Hand-over note: one-handed trimming snips

The customer sells to home growers and small nurseries. Their people trim leaves, buds and soft stems inside dense plants, often for hours. They want pruning snips with two fine, straight bypass blades. Expect 200,000 a year. It is a middle-priced tool: cost matters, but so do the cut and the feel.

What they need:
- Closed, it goes into their existing belt pouch: 185 x 45 x 15 mm inside.
- No more than 60 g.
- At least 40 mm of blade ahead of the handles, no wider than 15 mm when closed.
- Points that open at least 30 mm. The open handles measure no more than 110 mm over their outsides, for small hands.
- It cuts a 4 mm soft stem placed deep in the jaws. That takes about 150 N at the edges, and the hand should give no more than 60 N.
- It opens by itself after each cut. Closing it empty takes no more than 8 N. It should last 100,000 strokes.
- It locks shut for the pouch. The thumb of the working hand does this, with 10 N at most.
- It works equally well in the left and right hand.
- A firm 100 N squeeze on the closed snips does no harm.
- It lives outdoors, with sap and rain, and is wiped with alcohol.
- The owner can take up wear at the joint with ordinary hand tools.

Materials, processes and suppliers are open.

# The design

Positions are measured from the pivot. "Behind" is toward the tails.

**1. What the hand must do**

The stem sets the moment. If it sits 20 mm from the pivot, 150 N x 20 mm = 3,000 N mm. Three other cases matter: thousands of empty strokes, a 100 N squeeze with nothing in the jaws, and months locked in the pouch.

**2. Crossed levers, with the pivot well forward**

One-piece shears with a spring bow at the tail need no pivot. At the full 185 mm, though, the nearest stem is 145 mm from the bow and the hand about 90 mm: 150 x 145 / 90 = 240 N. They lose.

Crossed levers put the hand on the long arm. I give the blades 54 mm and the handles 111 mm, 165 mm in all. With the hand 75 mm behind the pivot, the stem takes 3,000 / 75 = 40 N. Moving the pivot back 15 mm would make that 50 N and use up most of the margin once the return spring is added.

The halves turn 41 degrees. The points then clear each other by about 36 mm, and the edges start to cross 14 mm ahead of the pivot, so a 4 mm stem fits at 20 mm.

**3. Blades that press on each other in either hand**

Ordinary scissors rely on the hand twisting the blades together, which fails in the other hand. Here each inner face is flat round the pivot, then bows 0.15 mm toward its partner by the tip. The blades spring each other aside and press where the edges cross, with about 2 N at the tips (estimate, to be tested).

Both blades are one part, in 420 stainless, 1.8 mm thick and hardened to about 53 HRC for edge life in sap. A 21 degree bevel carries an edge honed at 40 degrees. The outer face thins toward the tip for access.

**4. Steel far into a plastic handle**

A handle of solid polypropylene, 11 x 13 mm, has a bending stiffness of 1,300 x 11 x 13³ / 12 = 2.6 N m². A steel tang 6.5 mm deep has 200,000 x 1.8 x 6.5³ / 12 = 8.2 N m². So the tang runs back to 92 mm, and PP makes the shape round it.

If a stem jams the blades under 100 N, the tang's neck beside the spring, 16 mm behind the pivot and 7.1 mm deep, sees 100 x 59 / (1.8 x 7.1² / 6) = 390 MPa. Hardened 420 carries that easily.

PP stands sap and alcohol, and a suitable TPE bonds to it. The TPE grip covers the back and tail, and is also keyed through a hole, a groove and three slots.

**5. A pivot that stays set**

A rivet cannot be adjusted. A screw threaded into one blade can, but the other blade's drag works on its thread. I let both blades turn on a plain 3.9 mm shank in 4 mm reamed holes. Screw and nut float and turn as one, so drag on the shank does not pass through the thread.

In the rated cut the pivot carries 150 + 40 = 190 N. The shorter bearing, in the rear blade, is 1.5 mm long: 190 / (3.9 x 1.5) = 32 MPa.

A curved washer of about 190 N/mm sits under the nut. Pressed down 0.1 mm, it gives 19 N. The bow tries to part the blades about their heels, 13 mm behind the pivot, and needs 2 x (54 + 13) / 13 = 10 N. The washer also takes up wear. The rear cheek stops 5.5 mm from the pivot axis, so a socket reaches the nut.

**6. A coil spring that hides when closed**

A moulded plastic leaf would creep while the snips lie locked. A steel compression coil does not. It has 7 mm outside diameter, 0.7 mm wire, 12 active coils and 33 mm free length, and stands 22 mm behind the pivot.

It is 27.9 mm long open and about 13.2 mm closed. At about 0.7 N/mm that gives 3.6 N open and 13 to 14 N closed, depending on how the ends settle on their tilted floors. The wire then sees 710 to 760 MPa. Solid length is 15 x 0.7 = 10.5 mm, so it stays clear.

At 40 mm behind the pivot the stroke would be 27 mm, and the same coil, wound longer, would see about 1,200 MPa. Each pocket floor tilts 10 degrees, square to the spring at half stroke.

**7. Separate stops for shut and open**

Two posts about 49 mm behind the pivot meet on the centre line as the tips come together. Opening ends when a tooth on each heel meets a nose on the other handle.

Behind the posts the handles' inner edges run level to the tail and stay about 8.4 mm apart when shut. Finger hooks at the tail would close to 3.8 mm and could pinch skin.

**8. A lock under the thumb**

A loop over the tails needs the other hand. A slider between the handles does not. It rides on a T-rail on the lower handle and moves 5.6 mm forward, so that its upper lips pass behind a catch flange on the upper handle. Each lip overlaps its flange by 0.7 mm. The spring's pull there is 14 x 22.3 / 38 = 8 N.

Parked, the slider stands 0.5 mm behind the catch, and only the catch's thin web passes between its lips. Small nibs rest in dimples at both ends of travel. Both cheeks are ribbed, for either thumb.

**Making 200,000 a year**
- Blades: pierced and blanked from strip, set, reamed, hardened, then ground. One blank serves both halves. Corners are rounded, and the anchor hole is wider than the strip is thick.
- Handles: PP injection moulded round the finished blade. This asks for 1 degree of draft, a 0.3 mm ledge of bare steel for the mould to shut on, and hollows. Forks and pins in the mould hold the long tang.
- Grips: a second shot of TPE.
- Slider: moulded acetal, springy and slippery, with side cores behind the lips.
- Screw: cold-headed 304 stainless with a rolled M3 thread.
- Spring: coiled stainless wire, ends closed, stress relieved and preset.
- Bought: M3 locking nut and curved spring washer, both stainless.

**From two halves to a working tool**
1. Mould a handle on each blade, then a grip on each handle.
2. Snap the slider onto the lower rail.
3. Oil the inner faces and lay the halves together, each tooth behind the other half's nose.
4. Fit the screw, the washer with its crown toward the nut, and the nut. Set the tension.
5. Squeeze the spring short and let it into both pockets.
6. Make a test cut, try the return and the lock, and pack locked.

**Check against the brief**
- Pouch, 185 x 45 x 15 mm: met. 165 mm long, 40 mm over the shoulders, 12.2 mm from the front face to the screw's end.
- Mass: about 51 g by estimate; to be confirmed by weighing.
- Blade ahead of the handles: met, 49 mm long (40 needed) and under 12 mm wide (15 allowed).
- Points: met, about 36 mm (30 needed). Open handles: met, about 96 mm over the outsides (110 allowed).
- Stem: force met by sums; whether the wide-open edges push the stem forward is to be tested. At 20 mm they stand about 49 degrees apart, so it needs friction of about 0.45 to stay; if it slips, they need fine serrations. 40 N plus at most 5 N for spring and friction. A 4 mm stem must lie within about 27 mm of the pivot to stay under 60 N.
- Empty closing: met by sums. (14 x 22.3 + about 70 of friction) / 75 = 5 N, of 8 allowed.
- Self-opening: 3.6 x 18.6 = 67 N mm is left when open, against an estimated 40 of dry friction; to be tested.
- 100,000 strokes: to be tested. The spring's wire swings between about 195 and 760 MPa; its fatigue life has yet to be worked out.
- Lock: by sums the slider holds the spring's 8 N: 4 x 2.1 / (5.1 x 1.2² / 6) = 7 MPa in each cheek, and acetal yields near 60. The nibs take 3 to 6 N at the thumb by estimate, and unlocking against the spring's pull about 3 N more; to be tested.
- Either hand: the slider has ribs on both faces and the blades need no twist from the hand; an equal cut in both hands is to be tested.
- 100 N squeeze: to be tested. The posts take 100 x 75 / 49.3 = 152 N on about 7 mm² of flat, or 22 MPa, and their draft makes them bear first along the middle. If they flatten, they must be made longer.
- Sap, rain and alcohol: to be tested on the chosen grades. For sunlight, PP and acetal need UV stabilisers, not yet specified.
- Taking up wear: met for about 0.2 mm of wear at the blades' faces (3.6 mm of blades on a 3.4 mm shank), with a no. 2 cross screwdriver and a 5.5 mm socket.
- Price: not costed; quotes for 200,000 a year are needed.

**Trade-offs still open**
- The nut setting is narrow. About 80 degrees of turn separate blades pressed too loosely from dry blades that no longer open fully. The owner's leaflet must explain the setting.
- Prising the open handles further apart with roughly 100 N will yield the plastic noses. The customer has yet to say whether they must stand it.
- The slider can be pushed forward while the snips are open. The catch then lands on its lips. Whether a 100 N squeeze breaks them must be worked out; if so, the slider needs a block.
- A 100 N squeeze on something hard at the very tips puts 140 N on needle points, which may bend. I must ask the customer if blunter ones will do.
- The screw's end stands 1.2 mm proud of the rear face. If it catches on hands or leaves in the trial, it needs a cap.

**Open points**
- Before release, a trial with small and large hands must show that the closing handles do not pinch skin.

design.py (build123d, millimetres) builds the pieces and their assembly, and ends with product, the parts list, where each made piece names the folder of its shop programs. Its other words: bodies: what moves as one, the first standing still; joins: how the copies of a body hold; joints: a tree, each at 0 in the pose drawn; after: joints that move first; holds_by: the pair that keeps a setting, or hand, or load; flexible: thin and springy; stops: copies that meet at the end of a range; springs: their two ends; order: each copy with the way it comes from, and how far; show: about six seconds of the product at work; stands: false if it is held, hung or bolted down; bends: pressed aside as the other moves; yearly: how many are made in a year; spec: the ratings, loads, sizes and flows of such a product.

FILE: design.py
"""Spring-loaded trimming snips with straight 2-inch blades and a slide lock.

Blades, handles and grips are drawn closed, about the pivot: the tip toward -x, the handle on the
+y side, the shear plane at z = 0. The lower half lies turned over about x.
"""
from functools import cache
from itertools import accumulate
from math import cos, dist, radians, sin, sqrt, tan

from build123d import *


OPENING = 41
DRAFT = 1
HALF = 5.5  # half the thickness of a handle

# Pivot
HUB_R, HUB_ANGLE = 5.1, 36.5  # the cheek is a fan with a round point
HEEL_R, TOOTH_R, SWING_R = 12.8, 15.1, 15.6
NOSE_X, NOSE_Y = 13.6, 2.7  # the other half's tooth stops on this nose
LEDGE = 0.3  # bare steel round the cheek, for the mould to shut on
WELL_D, HEAD_D, DOME_R = 6.4, 6, 2.2
CROSS_SPAN, CROSS_W, CROSS_ANGLE = 4.2, 1, 33
HEAD_H, HEAD_RIM, CROSS_DEPTH, CROSS_POINT = 3.2, 2, 1.8, 0.5
PIVOT_D, PIVOT_PLAY = 4, 0.1  # the holes are reamed
SHANK_D, SHANK_L, SHANK_STEP, SCREW_L = PIVOT_D - PIVOT_PLAY, 3.4, 0.1, 8.5  # both blades turn on the plain shank
THREAD_D, PITCH, CHAMFER = 3, 0.5, 0.3  # M3
WASHER_BORE, WASHER_D, WASHER_T = 3.2, 8, 0.3  # curved spring washer, about 190 N/mm
WASHER_FREE, WASHER_H = 0.5, 0.4  # its height, free and as the locking nut sets it: 19 N on the blades
NUT_AF, NUT_H, NUT_HEX_H = 5.5, 4, 2.4  # ISO 10511 M3
CHEEK_END, CHEEK_CHAMFER = 5.5, 0.6  # the rear cheek leaves room for a socket on the nut

# Blade
BLADE_T = 1.8
BLADE_L, TIP_R, POINT_ANGLE = 54, 0.5, 6.2
BEVEL_ANGLE, BEVEL_Z, EDGE_ANGLE = 21, 0.05, 40  # a wide bevel, and the honed edge on it
BEVEL_L, RUNOUT_R = 41.5, 5.7
TAPER_X, TAPER_ANGLE = -26, 2.5  # the outer face thins from here to the tip
BOW, BOW_X = 0.15, -14  # from where the open edges cross, each blade bows toward the other: they press with about 2 N
TANG = [(21, 17.5, 3), (32, 13, 5), (72, 13, 20), (92, 10.4, 1.3), (92, 7.4, 1.3), (68, 8.3, 20), (54, 6.5, 20),
        (34, 6.5, 20), (15.8, 9.4, 2.5), (15.8, 2.5, 1)]  # x, y, radius
ANCHOR_D, ANCHOR_AT = 2.4, (21, 12.9)  # the handle locks through the tang

# Handle and grip
SEAT_Y, INNER_Y, SHOULDER, TAIL = 0.8, 4.2, (21.2, 20), (111, 7.7)
SEAM = [(21, 21), (22.2, 17.7), (25, 14.4), (30, 12), (36, 11.4), (42, 11.8), (50, 13.2), (60, 14.4),
        (68, 14.7), (80, 13.8), (92, 11.4), (100, 7.8), (104, 4.7), (106, 2.5)]  # where the grip begins
TONGUES = {2.8: [(21, 11), (21, 18), (35, 14), (61, 14.4), (61, 11)],  # half thickness: outline under the grip
           1.5: [(55, 12), (55, 14.8), (70, 15.7), (90, 14.2), (108, 9.2), (108, 6.4), (101, 4.8), (88, 12)]}
KEY_D, KEY_AT = 2, (104.5, 7.8)  # the grip locks through the tongue
GROOVE_X, GROOVE_Y, GROOVE_Z, GROOVE_W = (26.5, 91), 9.6, -2.3, 1.8  # cores the wall beside the tang and keys the grip
FORKS, FORK_L, FORK_WALL = [(42, 11), (66, 11.5), (87, 9.8)], 1.5, 1.2  # x, y of the forks that hold the tang in the mould
PIN_D = 1.6  # pins press the tang into the last two forks
HOLLOWS = [[(28.8, 5.4), (32, 5.4)], [(57, 5.7), (68, 7.1), (92, 6.2), (95, 7.8), (100.5, 5.2)]]  # floors of the channels
HOLLOW_W = 5
NOTCH_R, NOTCH_DEPTH = 0.7, 0.5
NOTCHES = [(80.3, 16.9, 10.5), (87.2, 16.2, 10), (92.8, 15.3, 8), (97.8, 14.2, 7.2), (103.8, 12.5, 9)]  # x, y, radius across the back

# Spring
SPRING_D, WIRE_D = 7, 0.7
COILS, SPRING_FREE = 12, 33  # 3.6 N open; 13 N and 710 MPa closed
POCKET_X, POCKET_Y, POCKET_D, FLOOR_TILT = 22.4, 7.2, SPRING_D + 0.4, 10  # the floor is square to the spring at half stroke
RELIEF_AT, RELIEF_L, RELIEF_W, RELIEF_Y = (22, -2), 3.7, 1.4, 14  # cores the shoulder beside the tang
MOUTH_X, MOUTH_L, MOUTH_W, COLLAR_WALL, COLLAR_Y = 21.2, 10.2, POCKET_D + 0.2, 0.5, 0.3

# Lock
PLAY = 0.2
RAIL_X, POST_X, POST_L, POST_LEAN = 33, 47.8, 2.6, 1.3
FLANGE_Y, FLANGE_T, CATCH_L, END_WALL = 1.5, 1.1, 6.3, 0.8
POST_HALF, FLANGE_HALF, RAIL_HALF, CATCH_HALF = 4.3, 2.2, 1.3, 0.8
PIP_R, PIP_Y = 0.6, 3.6
DETENT_R, DETENT_H = 3, 0.15  # a nib on each lip springs aside by this much on the rail: 3 to 6 N at the thumb
DIMPLE_DEPTH, DIMPLE_W = DETENT_H + 0.05, 1.6  # the nibs rest unstrained in dimples at both ends of the travel
SLIDER_L, SLIDER_H, SLIDER_R, TRAVEL = 8, 9.5, 2.2, 5.6
SLIDER_IN, SLIDER_WALL, SLIDER_WEB, SLIDER_CROWN, LIP_LAND = 3.3, 1.2, 0.8, 0.4, 0.4
RAMP_L, RAMP_H = 1.5, 0.5
RIB_W, RIB_H, RIB_PITCH, RIB_LENGTHS = 1, 0.45, 1.9, (5.8, 6.8, 5.8)
PARKED_X = POST_X - SLIDER_L / 2
HOOK_Y, BED_Y = FLANGE_Y + FLANGE_T, SLIDER_H / 2 + 0.3


def polar(r, angle):
    return r * cos(radians(angle)), r * sin(radians(angle))


def turned(point, angle):
    return tuple(Vector(point).rotate(Axis.Z, angle))[:2]


def flip(point):
    return point[0], -point[1]


def fan(offset, run):
    """A point of the cheek's outer edge, run mm on from the hub and moved out by offset."""
    return turned((run, HUB_R + offset), HUB_ANGLE)


def heel(r, offset=0):
    """Where the circle r about the pivot meets the cheek's inner edge."""
    return flip(fan(offset, sqrt(r**2 - (HUB_R + offset) ** 2)))


def bow(x):
    """Height of the blade's inner face at x, in front of BOW_X."""
    return -BOW * ((x - BOW_X) / (BLADE_L + BOW_X)) ** 2


def tooth_face(x):
    """A point of the tooth's stop face, which lies on the other half's nose at x when the snips are open."""
    return turned((x, -NOSE_Y), -OPENING)


# The side of a handle rises from its rim (z = 0) to the crest of its flat face (z = HALF) on a conic:
# (how far the conic's corner lies under the face, how tight it is).
BACK, EDGE, BAND, SEAT = (0.3, 0.8), (0.15, 2), (1.3, 3), (1, 6)
EDGE_W = 0.9
# Stretches of (rim, crest, conic), each running on to the next: one row is a line, two an arc, more a spline.
OUTLINE = [
    # rippled back, and tail: its inner edge runs on level, as a hook there could pinch skin
    [(SHOULDER, (20.5, 17.8), BACK), ((24.5, 18.5), (23.5, 16), BACK), ((27.3, 17.8), (26.3, 14.8), BACK),
     ((29.7, 16.7), (29, 13.8), BACK), ((32, 16.6), (31.5, 13.2), BACK), ((34.7, 15.7), (34.5, 12.7), BACK),
     ((37, 15.9), (37, 12.4), BACK), ((39.7, 15.3), (39.7, 12.2), BACK), ((42, 15.9), (42, 12.1), BACK),
     ((44.4, 15.4), (44.4, 12), BACK), ((47, 16.1), (47, 12), BACK), ((49, 16), (49, 12.1), BACK),
     ((51.5, 16.3), (51.5, 12.2), BACK), ((55, 16.7), (55, 12.3), BACK), ((70, 17.2), (70, 12.7), BACK),
     ((85, 16.5), (85, 12), BACK), ((98, 14.2), (97, 10.3), BACK), ((106, 11.6), (104, 8.8), BACK),
     ((109.7, 9.6), (106.2, 8), BACK), (TAIL, (106.6, 7.6), BACK), ((109.7, 5.7), (106.2, 7.2), BACK),
     ((105.5, 4.3), (103.5, 6.4), (0.6, 1.2)), ((100, INNER_Y), (99.7, 5.9), BAND), ((95.5, INNER_Y), (96.5, 7), BAND),
     ((92.5, INNER_Y), (93.5, 8.3), BAND), ((90, INNER_Y), (90.5, 9.1), BAND), ((87.5, INNER_Y), (87.5, 9.4), BAND)],
    # inner edge, and the step up to the spring seat
    [((85, INNER_Y), (85, 9.4), BAND)],
    [((32, INNER_Y), (32, 9.4), BAND), ((30, 4.1), (29.5, 9.3), BAND), ((28.3, 3.3), (27.3, 9.1), (1.2, 4)),
     ((27.4, 1.9), (25.3, 8.8), (1.1, 5))],
    [((26.9, SEAT_Y), (24, 8.5), SEAT), ((23, SEAT_Y), (20.3, 7), SEAT), ((19.5, SEAT_Y), (17.3, 4.4), (0.5, 4.5))],
    [((16, SEAT_Y), (15.3, SEAT_Y + EDGE_W), EDGE)],
    # cheek: heel, inner edge, hub, outer edge
    [((HEEL_R, SEAT_Y), (HEEL_R - EDGE_W, SEAT_Y + EDGE_W), EDGE), (polar(HEEL_R, -30), polar(HEEL_R - EDGE_W, -30), EDGE)],
    [(heel(HEEL_R), heel(HEEL_R - EDGE_W, -EDGE_W), EDGE)],
    [(flip(fan(0, 0)), flip(fan(-EDGE_W, 0)), EDGE), ((-HUB_R, 0), (EDGE_W - HUB_R, 0), EDGE)],
    [(fan(0, 0), fan(-EDGE_W, 0), EDGE)],
    # shoulder
    [(fan(0, 18), fan(-1.5, 18), (0.2, 1.4)), (fan(0, 22), fan(-1.8, 22), (0.25, 1.1)), ((18.8, 19.6), (19, 17.5), BACK)],
]

# Blade outline (x, y, radius): point, root, tang, heel, tooth, back
APEX_X = TIP_R - BLADE_L - TIP_R / sin(radians(POINT_ANGLE))
EDGE_LINE = Axis((APEX_X, 0), polar(1, POINT_ANGLE))
ROOT = tuple(EDGE_LINE.intersect(Axis(fan(LEDGE, 0), polar(1, HUB_ANGLE))))[:2]
BLADE = [(APEX_X, 0, TIP_R), (*ROOT, 6), (*fan(LEDGE, SWING_R), 3), *TANG,
         (HEEL_R + LEDGE, 1, 1), (*polar((HEEL_R + LEDGE) / cos(radians(24)), -24), HEEL_R),
         (*tooth_face(HEEL_R), 0.3), (*tooth_face(TOOTH_R - 0.25), 0.3), (*heel(TOOTH_R, LEDGE), 0.5), (*flip(ROOT), 6)]
EDGE_PLANE = Plane((-BLADE_L, (-BLADE_L - APEX_X) * tan(radians(POINT_ANGLE))), x_dir=EDGE_LINE.direction, z_dir=(0, 0, 1))

# The spring stands on the floors of the two pockets
FLOOR = Plane((POCKET_X, POCKET_Y), x_dir=polar(1, -FLOOR_TILT), z_dir=polar(1, -90 - FLOOR_TILT))
MOUTH = Plane((MOUTH_X, COLLAR_Y), x_dir=(1, 0, 0), z_dir=(0, -1, 0))
SPRING_END = FLOOR.origin + FLOOR.z_dir * SPRING_D / 2 * sin(radians(OPENING / 2 - FLOOR_TILT))
SPRING_L = 2 * turned(SPRING_END, OPENING / 2)[1]


def rounded(corners):
    """A face from corners (x, y, radius)."""
    with BuildSketch() as outline:
        Polygon(*[c[:2] for c in corners], align=None)
        for x, y, r in corners:
            if r:
                fillet(outline.vertices().sort_by_distance((x, y, 0))[0], r)
    return outline.face() if outline.face().normal_at().Z > 0 else -outline.face()


def bar(x0, x1, y0, y1, half):
    return Solid.make_box(x1 - x0, y1 - y0, 2 * half, Plane((x0, y0, -half)))


def level(t):
    """The handle's outline at t, from 0 (rim) to 1 (crest)."""
    def point(rim, crest, conic):
        rim, crest, (drop, tight) = Vector(rim), Vector(crest), conic
        corner = rim + (crest - rim).normalized() * HALF * tan(radians(2 * DRAFT)) + Vector(0, 0, HALF - drop)
        a, b, c = (1 - t) ** 2, 2 * tight * t * (1 - t), t**2
        return (rim * a + corner * b + (crest + Vector(0, 0, HALF)) * c) / (a + b + c)

    edges = []
    for stretch, following in zip(OUTLINE, OUTLINE[1:] + OUTLINE[:1]):
        rows = stretch + following[:1]
        points = [point(*row) for row in rows]
        if len(rows) > 3:
            run = [0, *accumulate(dist(a[0], b[0]) for a, b in zip(rows, rows[1:]))]
            edges.append(Edge.make_spline(points, parameters=run))
        else:
            edges.append(Edge.make_line(*points) if len(rows) == 2 else Edge.make_three_point_arc(*points))
    return Wire(edges)


@cache
def envelope():
    """Handle and grip as one smooth body, with the notches in its tail."""
    with BuildPart() as body:
        add(Solid.make_loft([level(sin(radians(angle)) ** 2) for angle in range(0, 91, 6)]))
        mirror(about=Plane.XY)
        for x, y, r in NOTCHES:
            with Locations((x, y + NOTCH_R - NOTCH_DEPTH - r)):
                Torus(r, NOTCH_R, rotation=(0, 90, 0), mode=Mode.SUBTRACT)
    return body.part


@cache
def hard_side():
    """The room that the hard plastic may take: all inside the seam, and the tongues under the grip."""
    lean = tan(radians(2 * DRAFT))
    with BuildPart() as room:
        with BuildSketch():
            with BuildLine():
                Spline(SEAM)
                Polyline(SEAM[-1], (SEAM[-1][0], -SWING_R), (-SWING_R, -SWING_R), (-SWING_R, SEAM[0][1]), SEAM[0])
            make_face()
        extrude(amount=HALF + 1, dir=(-lean, -lean, 1))
        for half, outline in TONGUES.items():
            with BuildSketch(Plane.XY.offset(half)):
                add(rounded([(*p, 1) for p in outline]))
            extrude(amount=-half, taper=-DRAFT)
        with Locations(KEY_AT):
            Cylinder(KEY_D / 2, 2 * HALF, mode=Mode.SUBTRACT)
        mirror(about=Plane.XY)
    return room.part


@cache
def groove():
    """What the mould's outer side core forms in a handle, and the grip fills."""
    with BuildPart() as core:
        with BuildSketch(Plane.XZ.offset(-GROOVE_Y)):
            with Locations((sum(GROOVE_X) / 2, GROOVE_Z)):
                SlotOverall(GROOVE_X[1] - GROOVE_X[0], GROOVE_W)
        extrude(amount=GROOVE_Y - SHOULDER[1], taper=-DRAFT)
        for x, y in FORKS:
            with BuildSketch(Plane.XZ.offset(-y)):
                with Locations((x, GROOVE_Z)):
                    RectangleRounded(FORK_L, BLADE_T + FORK_WALL - GROOVE_Z, 0.5, align=(Align.CENTER, Align.MIN))
            extrude(amount=y - SHOULDER[1], taper=-DRAFT)
        add(make_blade(), mode=Mode.SUBTRACT)
    return core.part


@cache
def cores():
    """What the mould's inner side core forms in a handle."""
    with BuildPart() as core:
        # Channels on the inner side
        for floor in HOLLOWS:
            extrude(rounded([(floor[0][0] - 0.2, -2, 0), *[(*p, 1) for p in floor], (floor[-1][0] + 0.2, -2, 0)]), HALF, both=True)
        with BuildSketch(Plane.YZ):
            Trapezoid(HOLLOW_W, 2 * SWING_R, 90 - DRAFT, rotation=-90)
        extrude(amount=TAIL[0], mode=Mode.INTERSECT)
        fillet([e for e in core.edges() if abs(e.center().Z) > 1 and e.center().Y > 0 and e.length > 0.1
                and abs((e @ 0).Z - (e @ 1).Z) < 1], 0.7)
        # Spring pocket, flared toward the pivot
        with BuildSketch(FLOOR):
            SlotOverall(MOUTH_W, POCKET_D)
        with BuildSketch(MOUTH):
            SlotOverall(MOUTH_L, MOUTH_W)
        loft()
        with BuildSketch(MOUTH):
            SlotOverall(MOUTH_L, MOUTH_W)
        extrude(amount=2)
        with BuildSketch(Plane.XZ.offset(-RELIEF_Y)):
            with Locations(RELIEF_AT):
                SlotOverall(RELIEF_L, RELIEF_W)
        extrude(amount=RELIEF_Y - POCKET_Y + 1, taper=-DRAFT)
        # Pins under the tang
        with BuildSketch(Plane.XZ.offset(-INNER_Y)):
            with Locations([(x, BLADE_T / 2) for x, _ in FORKS[1:]]):
                Circle(PIN_D / 2)
        extrude(amount=INNER_Y - GROOVE_Y)
        add(make_blade(), mode=Mode.SUBTRACT)
    return core.part


@cache
def make_blade():
    toe = -BLADE_L - 1
    with BuildPart() as blade:
        with BuildSketch(Plane.XZ):  # from the side: the tapered outer face and the bowed inner face
            with BuildLine():
                Polyline((toe, bow(toe)), (toe, BLADE_T - (TAPER_X - toe) * tan(radians(TAPER_ANGLE))), (TAPER_X, BLADE_T),
                         (TAIL[0], BLADE_T), (TAIL[0], 0), (BOW_X, 0))
                TangentArc((BOW_X, 0), (toe, bow(toe)), tangent=(-1, 0))
            make_face()
        extrude(amount=SHOULDER[1], both=True)
        extrude(rounded(BLADE), HALF, both=True, mode=Mode.INTERSECT)
        Hole(PIVOT_D / 2)
        with Locations(ANCHOR_AT):
            Hole(ANCHOR_D / 2)
        # Bevel and honed edge, each as the wheel sweeps it, with a round run-out
        for z, angle in ((BEVEL_Z, BEVEL_ANGLE), (-BOW, EDGE_ANGLE)):
            foot, top = (RUNOUT_R + (height - z) / tan(radians(angle)) for height in (-BOW, BLADE_T + 1 - BOW))
            with BuildPart(mode=Mode.PRIVATE) as wheel:
                Cone(foot, top, BLADE_T + 1, align=(Align.CENTER, Align.CENTER, Align.MIN))
                split(bisect_by=Plane.YZ)
                extrude(wheel.faces().sort_by(Axis.X)[0], BLADE_L)
            add(EDGE_PLANE.location * Pos(BEVEL_L, RUNOUT_R, -BOW) * wheel.part, mode=Mode.SUBTRACT)
    return blade.part


@cache
def handle_body():
    """What the two handles share."""
    with BuildPart() as body:
        add(envelope())
        add(hard_side(), mode=Mode.INTERSECT)
        # Room for the other half's heel and tooth to swing; the nose stands in it
        with BuildSketch() as swing:
            Circle(SWING_R)
            add(rounded([(NOSE_X, SEAT_Y - 0.2, 1), (POCKET_X, SEAT_Y - 0.2, 0), (POCKET_X, NOSE_Y, 0), (NOSE_X, NOSE_Y, 0.4)]), mode=Mode.SUBTRACT)
            fillet(swing.vertices().sort_by_distance((SWING_R, NOSE_Y, 0))[0], 0.4)
        extrude(amount=-HALF - 1, taper=-DRAFT, mode=Mode.SUBTRACT)
        # Tooth, on that of the blade
        with BuildSketch(Plane.XY.offset(BLADE_T / 2)):
            Polygon(tooth_face(HEEL_R - 2), heel(HEEL_R - 2, -0.1), heel(TOOTH_R - 0.5, -0.1), tooth_face(TOOTH_R - 0.65), align=None)
        extrude(amount=HALF - BLADE_T, taper=DRAFT)
        # Collar of the spring pocket
        with BuildSketch(MOUTH):
            SlotOverall(MOUTH_L + 2 * COLLAR_WALL, MOUTH_W + 2 * COLLAR_WALL)
        extrude(amount=-2)
        # Bed of the slider
        with BuildSketch():
            Polygon((RAIL_X + PLAY, 0), (POST_X + 1, 0), (POST_X + 1, BED_Y), (RAIL_X + PLAY, BED_Y), align=None)
        extrude(amount=HALF, both=True, taper=-DRAFT, mode=Mode.SUBTRACT)
    return body.part


def rail(flange_l, web_half, post_x):
    """A web with a T-flange for the slider's lips, and behind it the post that stops the handles on the centre line."""
    back, root, sunk = POST_X + POST_L, BED_Y + 0.1, BED_Y + 2
    with BuildPart() as lock:
        with BuildSketch():
            Polygon((post_x, 0), (back, 0), (back + POST_LEAN, sunk), (post_x, sunk), align=None)
        extrude(amount=POST_HALF, taper=DRAFT)
        fillet(lock.edges().filter_by_position(Axis.Z, 1, POST_HALF - 1), 0.6)
        fillet(lock.faces().sort_by(Axis.Z)[-1].edges(), 0.4)
        web = [(FLANGE_Y + PLAY, 0, 0), (FLANGE_Y + PLAY, web_half, 0), (root, web_half, 0.5),
               (root, FLANGE_HALF, 0), (sunk, FLANGE_HALF, 0), (sunk, 0, 0)]
        flange = [(FLANGE_Y, 0, 0), (FLANGE_Y, FLANGE_HALF, 0.5), (HOOK_Y, FLANGE_HALF, 0), (HOOK_Y, 0, 0)]
        for profile, length in ((web, POST_X + 1 - RAIL_X), (flange, flange_l)):
            with BuildSketch(Plane.YZ.offset(RAIL_X)):
                add(rounded(profile))
            extrude(amount=length)
        mirror(about=Plane.XY)
    return lock.part


def upper_blank():
    """The upper handle's outside, as the halves of its mould form it."""
    with BuildPart() as handle:
        add([handle_body(), rail(CATCH_L, CATCH_HALF, POST_X + 0.5)])  # this post clears the parked slider
        add(bar(RAIL_X, RAIL_X + END_WALL, HOOK_Y, BED_Y + 1, FLANGE_HALF))
        with BuildSketch(Plane.XY.offset(-1)):  # well for the screw's head
            Circle(WELL_D / 2)
        extrude(amount=HALF + 2, taper=-DRAFT, mode=Mode.SUBTRACT)
    return handle.part


def lower_blank():
    """The lower handle's outside, as the halves of its mould form it."""
    pip_x = PARKED_X - TRAVEL - SLIDER_L / 2 + 0.12 - PIP_R  # against the locked slider's round corner
    with BuildPart() as handle:
        add([handle_body(), rail(POST_X + 1 - RAIL_X, RAIL_HALF, POST_X)])
        with BuildSketch():  # the round pip runs on into the flange, which carries it
            SlotCenterPoint((pip_x, (PIP_Y + HOOK_Y) / 2), (pip_x, PIP_Y), 2 * PIP_R)
        extrude(amount=FLANGE_HALF, both=True)
        with BuildSketch(Plane.XZ.offset(-HOOK_Y)):  # dimples of the detent
            with Locations((PARKED_X - TRAVEL / 2, 0)), GridLocations(TRAVEL, 2 * (RAIL_HALF - DIMPLE_DEPTH + DETENT_R), 2, 2):
                Circle(DETENT_R)
        extrude(amount=-DIMPLE_W, mode=Mode.SUBTRACT)
        with BuildSketch(Plane.XZ):  # the cheek ends short of the nut
            Polygon((-HUB_R - 1, -1), (CHEEK_END - HALF * tan(radians(2 * DRAFT)), -1), (CHEEK_END, HALF - CHEEK_CHAMFER),
                    (CHEEK_END + 2 * CHEEK_CHAMFER, HALF + CHEEK_CHAMFER), (-HUB_R - 1, HALF + CHEEK_CHAMFER), align=None)
        extrude(amount=SWING_R, both=True, mode=Mode.SUBTRACT)
    return handle.part


def cored(blank):
    with BuildPart() as handle:
        add(blank)
        add([cores(), groove(), make_blade()], mode=Mode.SUBTRACT)
    return handle.part


def make_upper_handle():
    return cored(upper_blank())


def make_lower_handle():
    return cored(lower_blank())

@cache
def make_grip():
    with BuildPart() as grip:
        add(envelope())
        add([hard_side() - groove(), make_blade()], mode=Mode.SUBTRACT)
    return grip.part

def make_lock_slider():
    top, outer, web = SLIDER_H / 2, SLIDER_IN + SLIDER_WALL, SLIDER_WEB / 2
    lip_y, lip_z = HOOK_Y + PLAY, RAIL_HALF - 2 * DETENT_H
    with BuildPart() as slider:
        with BuildSketch(Plane.YZ) as section:  # an H with four lips, each with a lead-in
            with BuildLine():
                Polyline((0, outer + SLIDER_CROWN), (0, 0), (web, 0), (web, SLIDER_IN), (lip_y, SLIDER_IN), (lip_y, lip_z),
                         (lip_y + LIP_LAND, lip_z), (top, FLANGE_HALF + PLAY), (top, outer))
                TangentArc((0, outer + SLIDER_CROWN), (top, outer), tangent=polar(1, -DRAFT))
            make_face()
            fillet(section.vertices().filter_by_position(Axis.Y, SLIDER_IN - 0.1, SLIDER_IN + 0.1), 0.6)
            mirror(about=Plane.YZ)
            mirror(about=Plane.XZ)
        extrude(amount=SLIDER_L / 2, both=True)
        with BuildSketch():
            RectangleRounded(SLIDER_L, SLIDER_H, SLIDER_R)
        extrude(amount=HALF, both=True, mode=Mode.INTERSECT)
        fillet([e for e in slider.edges() if min(abs(v.Z) for v in e.vertices()) > outer - 0.01 and abs(e.center().Y) > 0.01], 0.5)
        for side in (1, -1):  # the lips guide over their whole length, with the detent's nib in the middle
            with BuildSketch(Plane.XZ.offset(side * FLANGE_Y)):
                Rectangle(SLIDER_L + 1, 2 * (RAIL_HALF + PLAY))
                with GridLocations(0, 2 * (RAIL_HALF - DETENT_H + DETENT_R), 1, 2):
                    Circle(DETENT_R, mode=Mode.SUBTRACT)
            extrude(amount=side * top, mode=Mode.SUBTRACT)
        with BuildSketch():  # the lips' ends ramp onto the catch
            Polygon((SLIDER_L / 2 - RAMP_L, lip_y), (SLIDER_L / 2, lip_y), (SLIDER_L / 2, lip_y + RAMP_H), align=None)
            mirror(about=Plane.YZ)
            mirror(about=Plane.XZ)
        extrude(amount=FLANGE_HALF + 2 * PLAY, both=True, mode=Mode.SUBTRACT)
        with BuildPart() as ribs:
            with BuildSketch(Plane.XY.offset(outer)):
                for k, length in enumerate(RIB_LENGTHS, -1):
                    with Locations((k * RIB_PITCH, 0)):
                        SlotOverall(length, RIB_W, rotation=90)
            extrude(amount=SLIDER_CROWN + RIB_H)
            fillet(ribs.edges().group_by(Axis.Z)[-1], 0.4)
            mirror(about=Plane.XY)
    return slider.part


def cross():
    """Outline of the no. 2 cross recess."""
    arm = [(CROSS_SPAN / 2, -CROSS_W / 2), (CROSS_SPAN / 2, CROSS_W / 2), (CROSS_W, CROSS_W / 2), (CROSS_W / 2, CROSS_W)]
    return [turned(p, 90 * k) for k in range(4) for p in arm]


def shank(r):
    """Half section of the screw from its tip to under its head, with the threaded end at radius r."""
    return [(0, -SCREW_L), (r - CHAMFER, -SCREW_L), (r, CHAMFER - SCREW_L), (r, -SHANK_L), (SHANK_D / 2, SHANK_STEP - SHANK_L), (SHANK_D / 2, 0)]


def make_pivot_screw():
    floor = HEAD_H - CROSS_DEPTH
    with BuildPart() as screw:
        with BuildSketch(Plane.XZ):
            with BuildLine():
                Polyline((CROSS_W, HEAD_H), (CROSS_W, floor), (0, floor - CROSS_POINT), *shank(THREAD_D / 2), (HEAD_D / 2, 0), (HEAD_D / 2, HEAD_RIM))
                RadiusArc((HEAD_D / 2, HEAD_RIM), (CROSS_W, HEAD_H), -DOME_R)
            make_face()
        revolve(axis=Axis.Z)
        with BuildSketch(Plane.XY.offset(floor)):  # the arms of the recess have flat floors
            Polygon(*cross(), align=None)
        extrude(amount=HEAD_H, mode=Mode.SUBTRACT)
    return screw.part


def make_pivot_nut():
    with BuildPart() as nut:
        with BuildSketch():
            RegularPolygon(NUT_AF / 2, 6, major_radius=False)
        extrude(amount=NUT_HEX_H)
        Cylinder(NUT_AF / 2 - 0.15, NUT_H, align=(Align.CENTER, Align.CENTER, Align.MIN))
        fillet(nut.edges().sort_by(Axis.Z)[-1], 0.5)
        Hole(THREAD_D / 2)
    return nut.part


def make_spring_washer():
    rim, rise = WASHER_D / 2, WASHER_H - WASHER_T
    r = (rim**2 + rise**2) / (2 * rise)
    with BuildPart() as washer:  # as it sits, pressed down from its free height
        with BuildSketch(Plane.XZ), Locations((0, rise - r)):
            Circle(r + WASHER_T)
            Circle(r, mode=Mode.SUBTRACT)
        extrude(amount=WASHER_D, both=True)
        Cylinder(rim, 2 * WASHER_FREE, mode=Mode.INTERSECT)
        Hole(WASHER_BORE / 2)
    return washer.part


def make_spring():
    with BuildPart() as spring:  # drawn straight, though it bows a little between the open handles
        with BuildSketch():
            Circle(SPRING_D / 2)
            Circle(SPRING_D / 2 - WIRE_D, mode=Mode.SUBTRACT)
        extrude(amount=SPRING_L)
    return spring.part


PIVOT = Vector(0, 0, (BLADE_L - TIP_R) * sin(radians(OPENING)) + TIP_R)
FRONT = Pos(PIVOT) * Rot(90, 0, 0)
UPPER, LOWER = FRONT * Rot(0, 0, OPENING), FRONT * Rot(180, 0, 0)
SPRING_FROM, SPRING_TO = ((half * Pos(SPRING_END)).position for half in (LOWER, UPPER))

if __name__ == "__main__":
    assembly = Compound(children=[
        UPPER * make_blade(),  # Blade-1
        LOWER * make_blade(),  # Blade-2
        UPPER * make_upper_handle(),  # Upper handle-1
        LOWER * make_lower_handle(),  # Lower handle-1
        UPPER * make_grip(),  # Grip-1
        LOWER * make_grip(),  # Grip-2
        LOWER * Pos(PARKED_X, 0) * make_lock_slider(),  # Lock slider-1
        FRONT * Pos(0, 0, BLADE_T) * Rot(0, 0, CROSS_ANGLE) * make_pivot_screw(),  # Pivot screw-1
        LOWER * Pos(0, 0, BLADE_T) * make_spring_washer(),  # Spring washer-1
        LOWER * Pos(0, 0, BLADE_T + WASHER_H) * make_pivot_nut(),  # Pivot nut-1
        Plane(SPRING_FROM, z_dir=SPRING_TO - SPRING_FROM).location * make_spring(),  # Spring-1
    ])

product = {
    "name": "Spring-loaded trimming snips",
    "yearly": 200000,
    "pieces": {
        "Blade": {"folder": "blade", "material": "stainless steel 420", "finish": "stainless steel"},
        "Upper handle": {"folder": "upper_handle", "material": "PP", "finish": "#6b7376 plastic"},
        "Lower handle": {"folder": "lower_handle", "material": "PP", "finish": "#6b7376 plastic"},
        "Grip": {"folder": "grip", "material": "TPE", "finish": "#ee7fb4 plastic"},
        "Lock slider": {"folder": "lock_slider", "material": "acetal (POM)", "finish": "#f070a0 plastic", "flexible": True},  # a springy clip
        "Pivot screw": {"folder": "pivot_screw", "material": "stainless steel 304", "finish": "stainless steel",
                        "threads": [{"male": True, "d": THREAD_D, "pitch": PITCH, "from": [0, 0, -SCREW_L], "to": [0, 0, -SHANK_L - PITCH]}]},
        "Spring washer": {"bought": f"curved spring washer {WASHER_BORE} x {WASHER_D} x {WASHER_T}, {WASHER_FREE} high",
                          "material": "stainless spring steel 301", "finish": "stainless steel"},
        # Screw and nut float and turn as one, so the blades' drag on the shank never passes through the thread
        "Pivot nut": {"bought": "ISO10511 M3", "finish": "stainless steel"},
        "Spring": {"folder": "spring", "material": "stainless spring steel 301", "finish": "stainless steel"}},
    "bodies": {"lower": ["Blade-2", "Lower handle-1", "Grip-2", "Pivot screw-1", "Spring washer-1", "Pivot nut-1"],
               "upper": ["Blade-1", "Upper handle-1", "Grip-1"],
               "slider": ["Lock slider-1"]},
    "joins": [["Upper handle-1", "Blade-1", "overmould"], ["Lower handle-1", "Blade-2", "overmould"],
              ["Grip-1", "Upper handle-1", "overmould"], ["Grip-2", "Lower handle-1", "overmould"]],
    "joints": [
        # The bowed blades spring each other aside as they close, by 0.15 each at the tips
        {"name": "squeeze", "type": "hinge", "on": "lower", "moves": "upper", "at": PIVOT, "axis": [0, 1, 0], "range": [0, OPENING]},
        {"name": "lock", "type": "slide", "on": "lower", "moves": "slider", "at": PIVOT + (PARKED_X, 0, 0), "axis": [-1, 0, 0],
         "range": [0, TRAVEL], "holds_by": ["Lock slider-1", "Lower handle-1"],
         "after": {"squeeze": OPENING}}],  # it also slides while the snips are open; slid forward when closed, it keeps them closed
    "stops": [{"joint": "squeeze", "at": 0, "between": ["Blade-1", "Lower handle-1"]},  # the rear tooth meets the upper nose too
              {"joint": "squeeze", "at": OPENING, "between": ["Upper handle-1", "Lower handle-1"]},
              {"joint": "lock", "at": 0, "between": ["Lock slider-1", "Lower handle-1"]},
              {"joint": "lock", "at": TRAVEL, "between": ["Lock slider-1", "Lower handle-1"]}],
    "bends": [["Lock slider-1", "Lower handle-1"]],  # the lips spread as their nibs leave the dimples
    "springs": [{"copy": "Spring-1", "from": ["lower", SPRING_FROM], "to": ["upper", SPRING_TO]}],
    "order": [  # each handle is moulded in place on its blade, and each grip on its handle, not pushed on
        {"put": ["Blade-2"]},
        {"put": ["Lower handle-1"], "from": [1, 0, 0], "travel": 100},
        {"put": ["Grip-2"], "from": [0, 0, -1], "travel": 20},
        {"put": ["Lock slider-1"], "from": [0, 0, 1], "travel": 15},  # its lips snap over the rail's flange
        {"group": "upper half", "steps": [
            {"put": ["Blade-1"]},
            {"put": ["Upper handle-1"], "from": Plane(UPPER).x_dir, "travel": 100},
            {"put": ["Grip-1"], "from": Plane(UPPER).y_dir, "travel": 20}]},
        {"put": ["@upper half"], "from": [0, -1, 0], "travel": 20},
        {"put": ["Pivot screw-1"], "from": [0, -1, 0], "travel": 15},
        {"put": ["Spring washer-1"], "from": [0, 1, 0], "travel": 10},
        {"put": ["Pivot nut-1"], "from": [0, 1, 0], "travel": 10},
        {"put": ["Spring-1"], "from": [0, -1, 0], "travel": 15}],  # squeezed short, then let go into the two pockets
    "show": [{"move": {"squeeze": OPENING}, "seconds": 0.6}, {"move": {"squeeze": 0}, "seconds": 0.5},
             {"move": {"squeeze": OPENING}, "seconds": 0.6}, {"move": {"squeeze": 0}, "seconds": 0.5},
             {"move": {"squeeze": OPENING}, "seconds": 0.8}, {"move": {"lock": TRAVEL}, "seconds": 1.2},
             {"move": {"lock": 0}, "seconds": 1}, {"move": {"squeeze": 0}, "seconds": 0.8}],
    "stands": False,
    "spec": {"size": [165, None, None], "use": "hand-held garden tool, outdoor",
             "loads": [{"joint": "squeeze", "newtons": 100}],  # a firm squeeze
             # The blade turns with its handle, against a stem that takes 150 N at 20 mm from the pivot
             "work": [{"drive": "squeeze", "by": "hand", "out": "squeeze", "travel": OPENING, "newtons": 150 * 20}]},
}
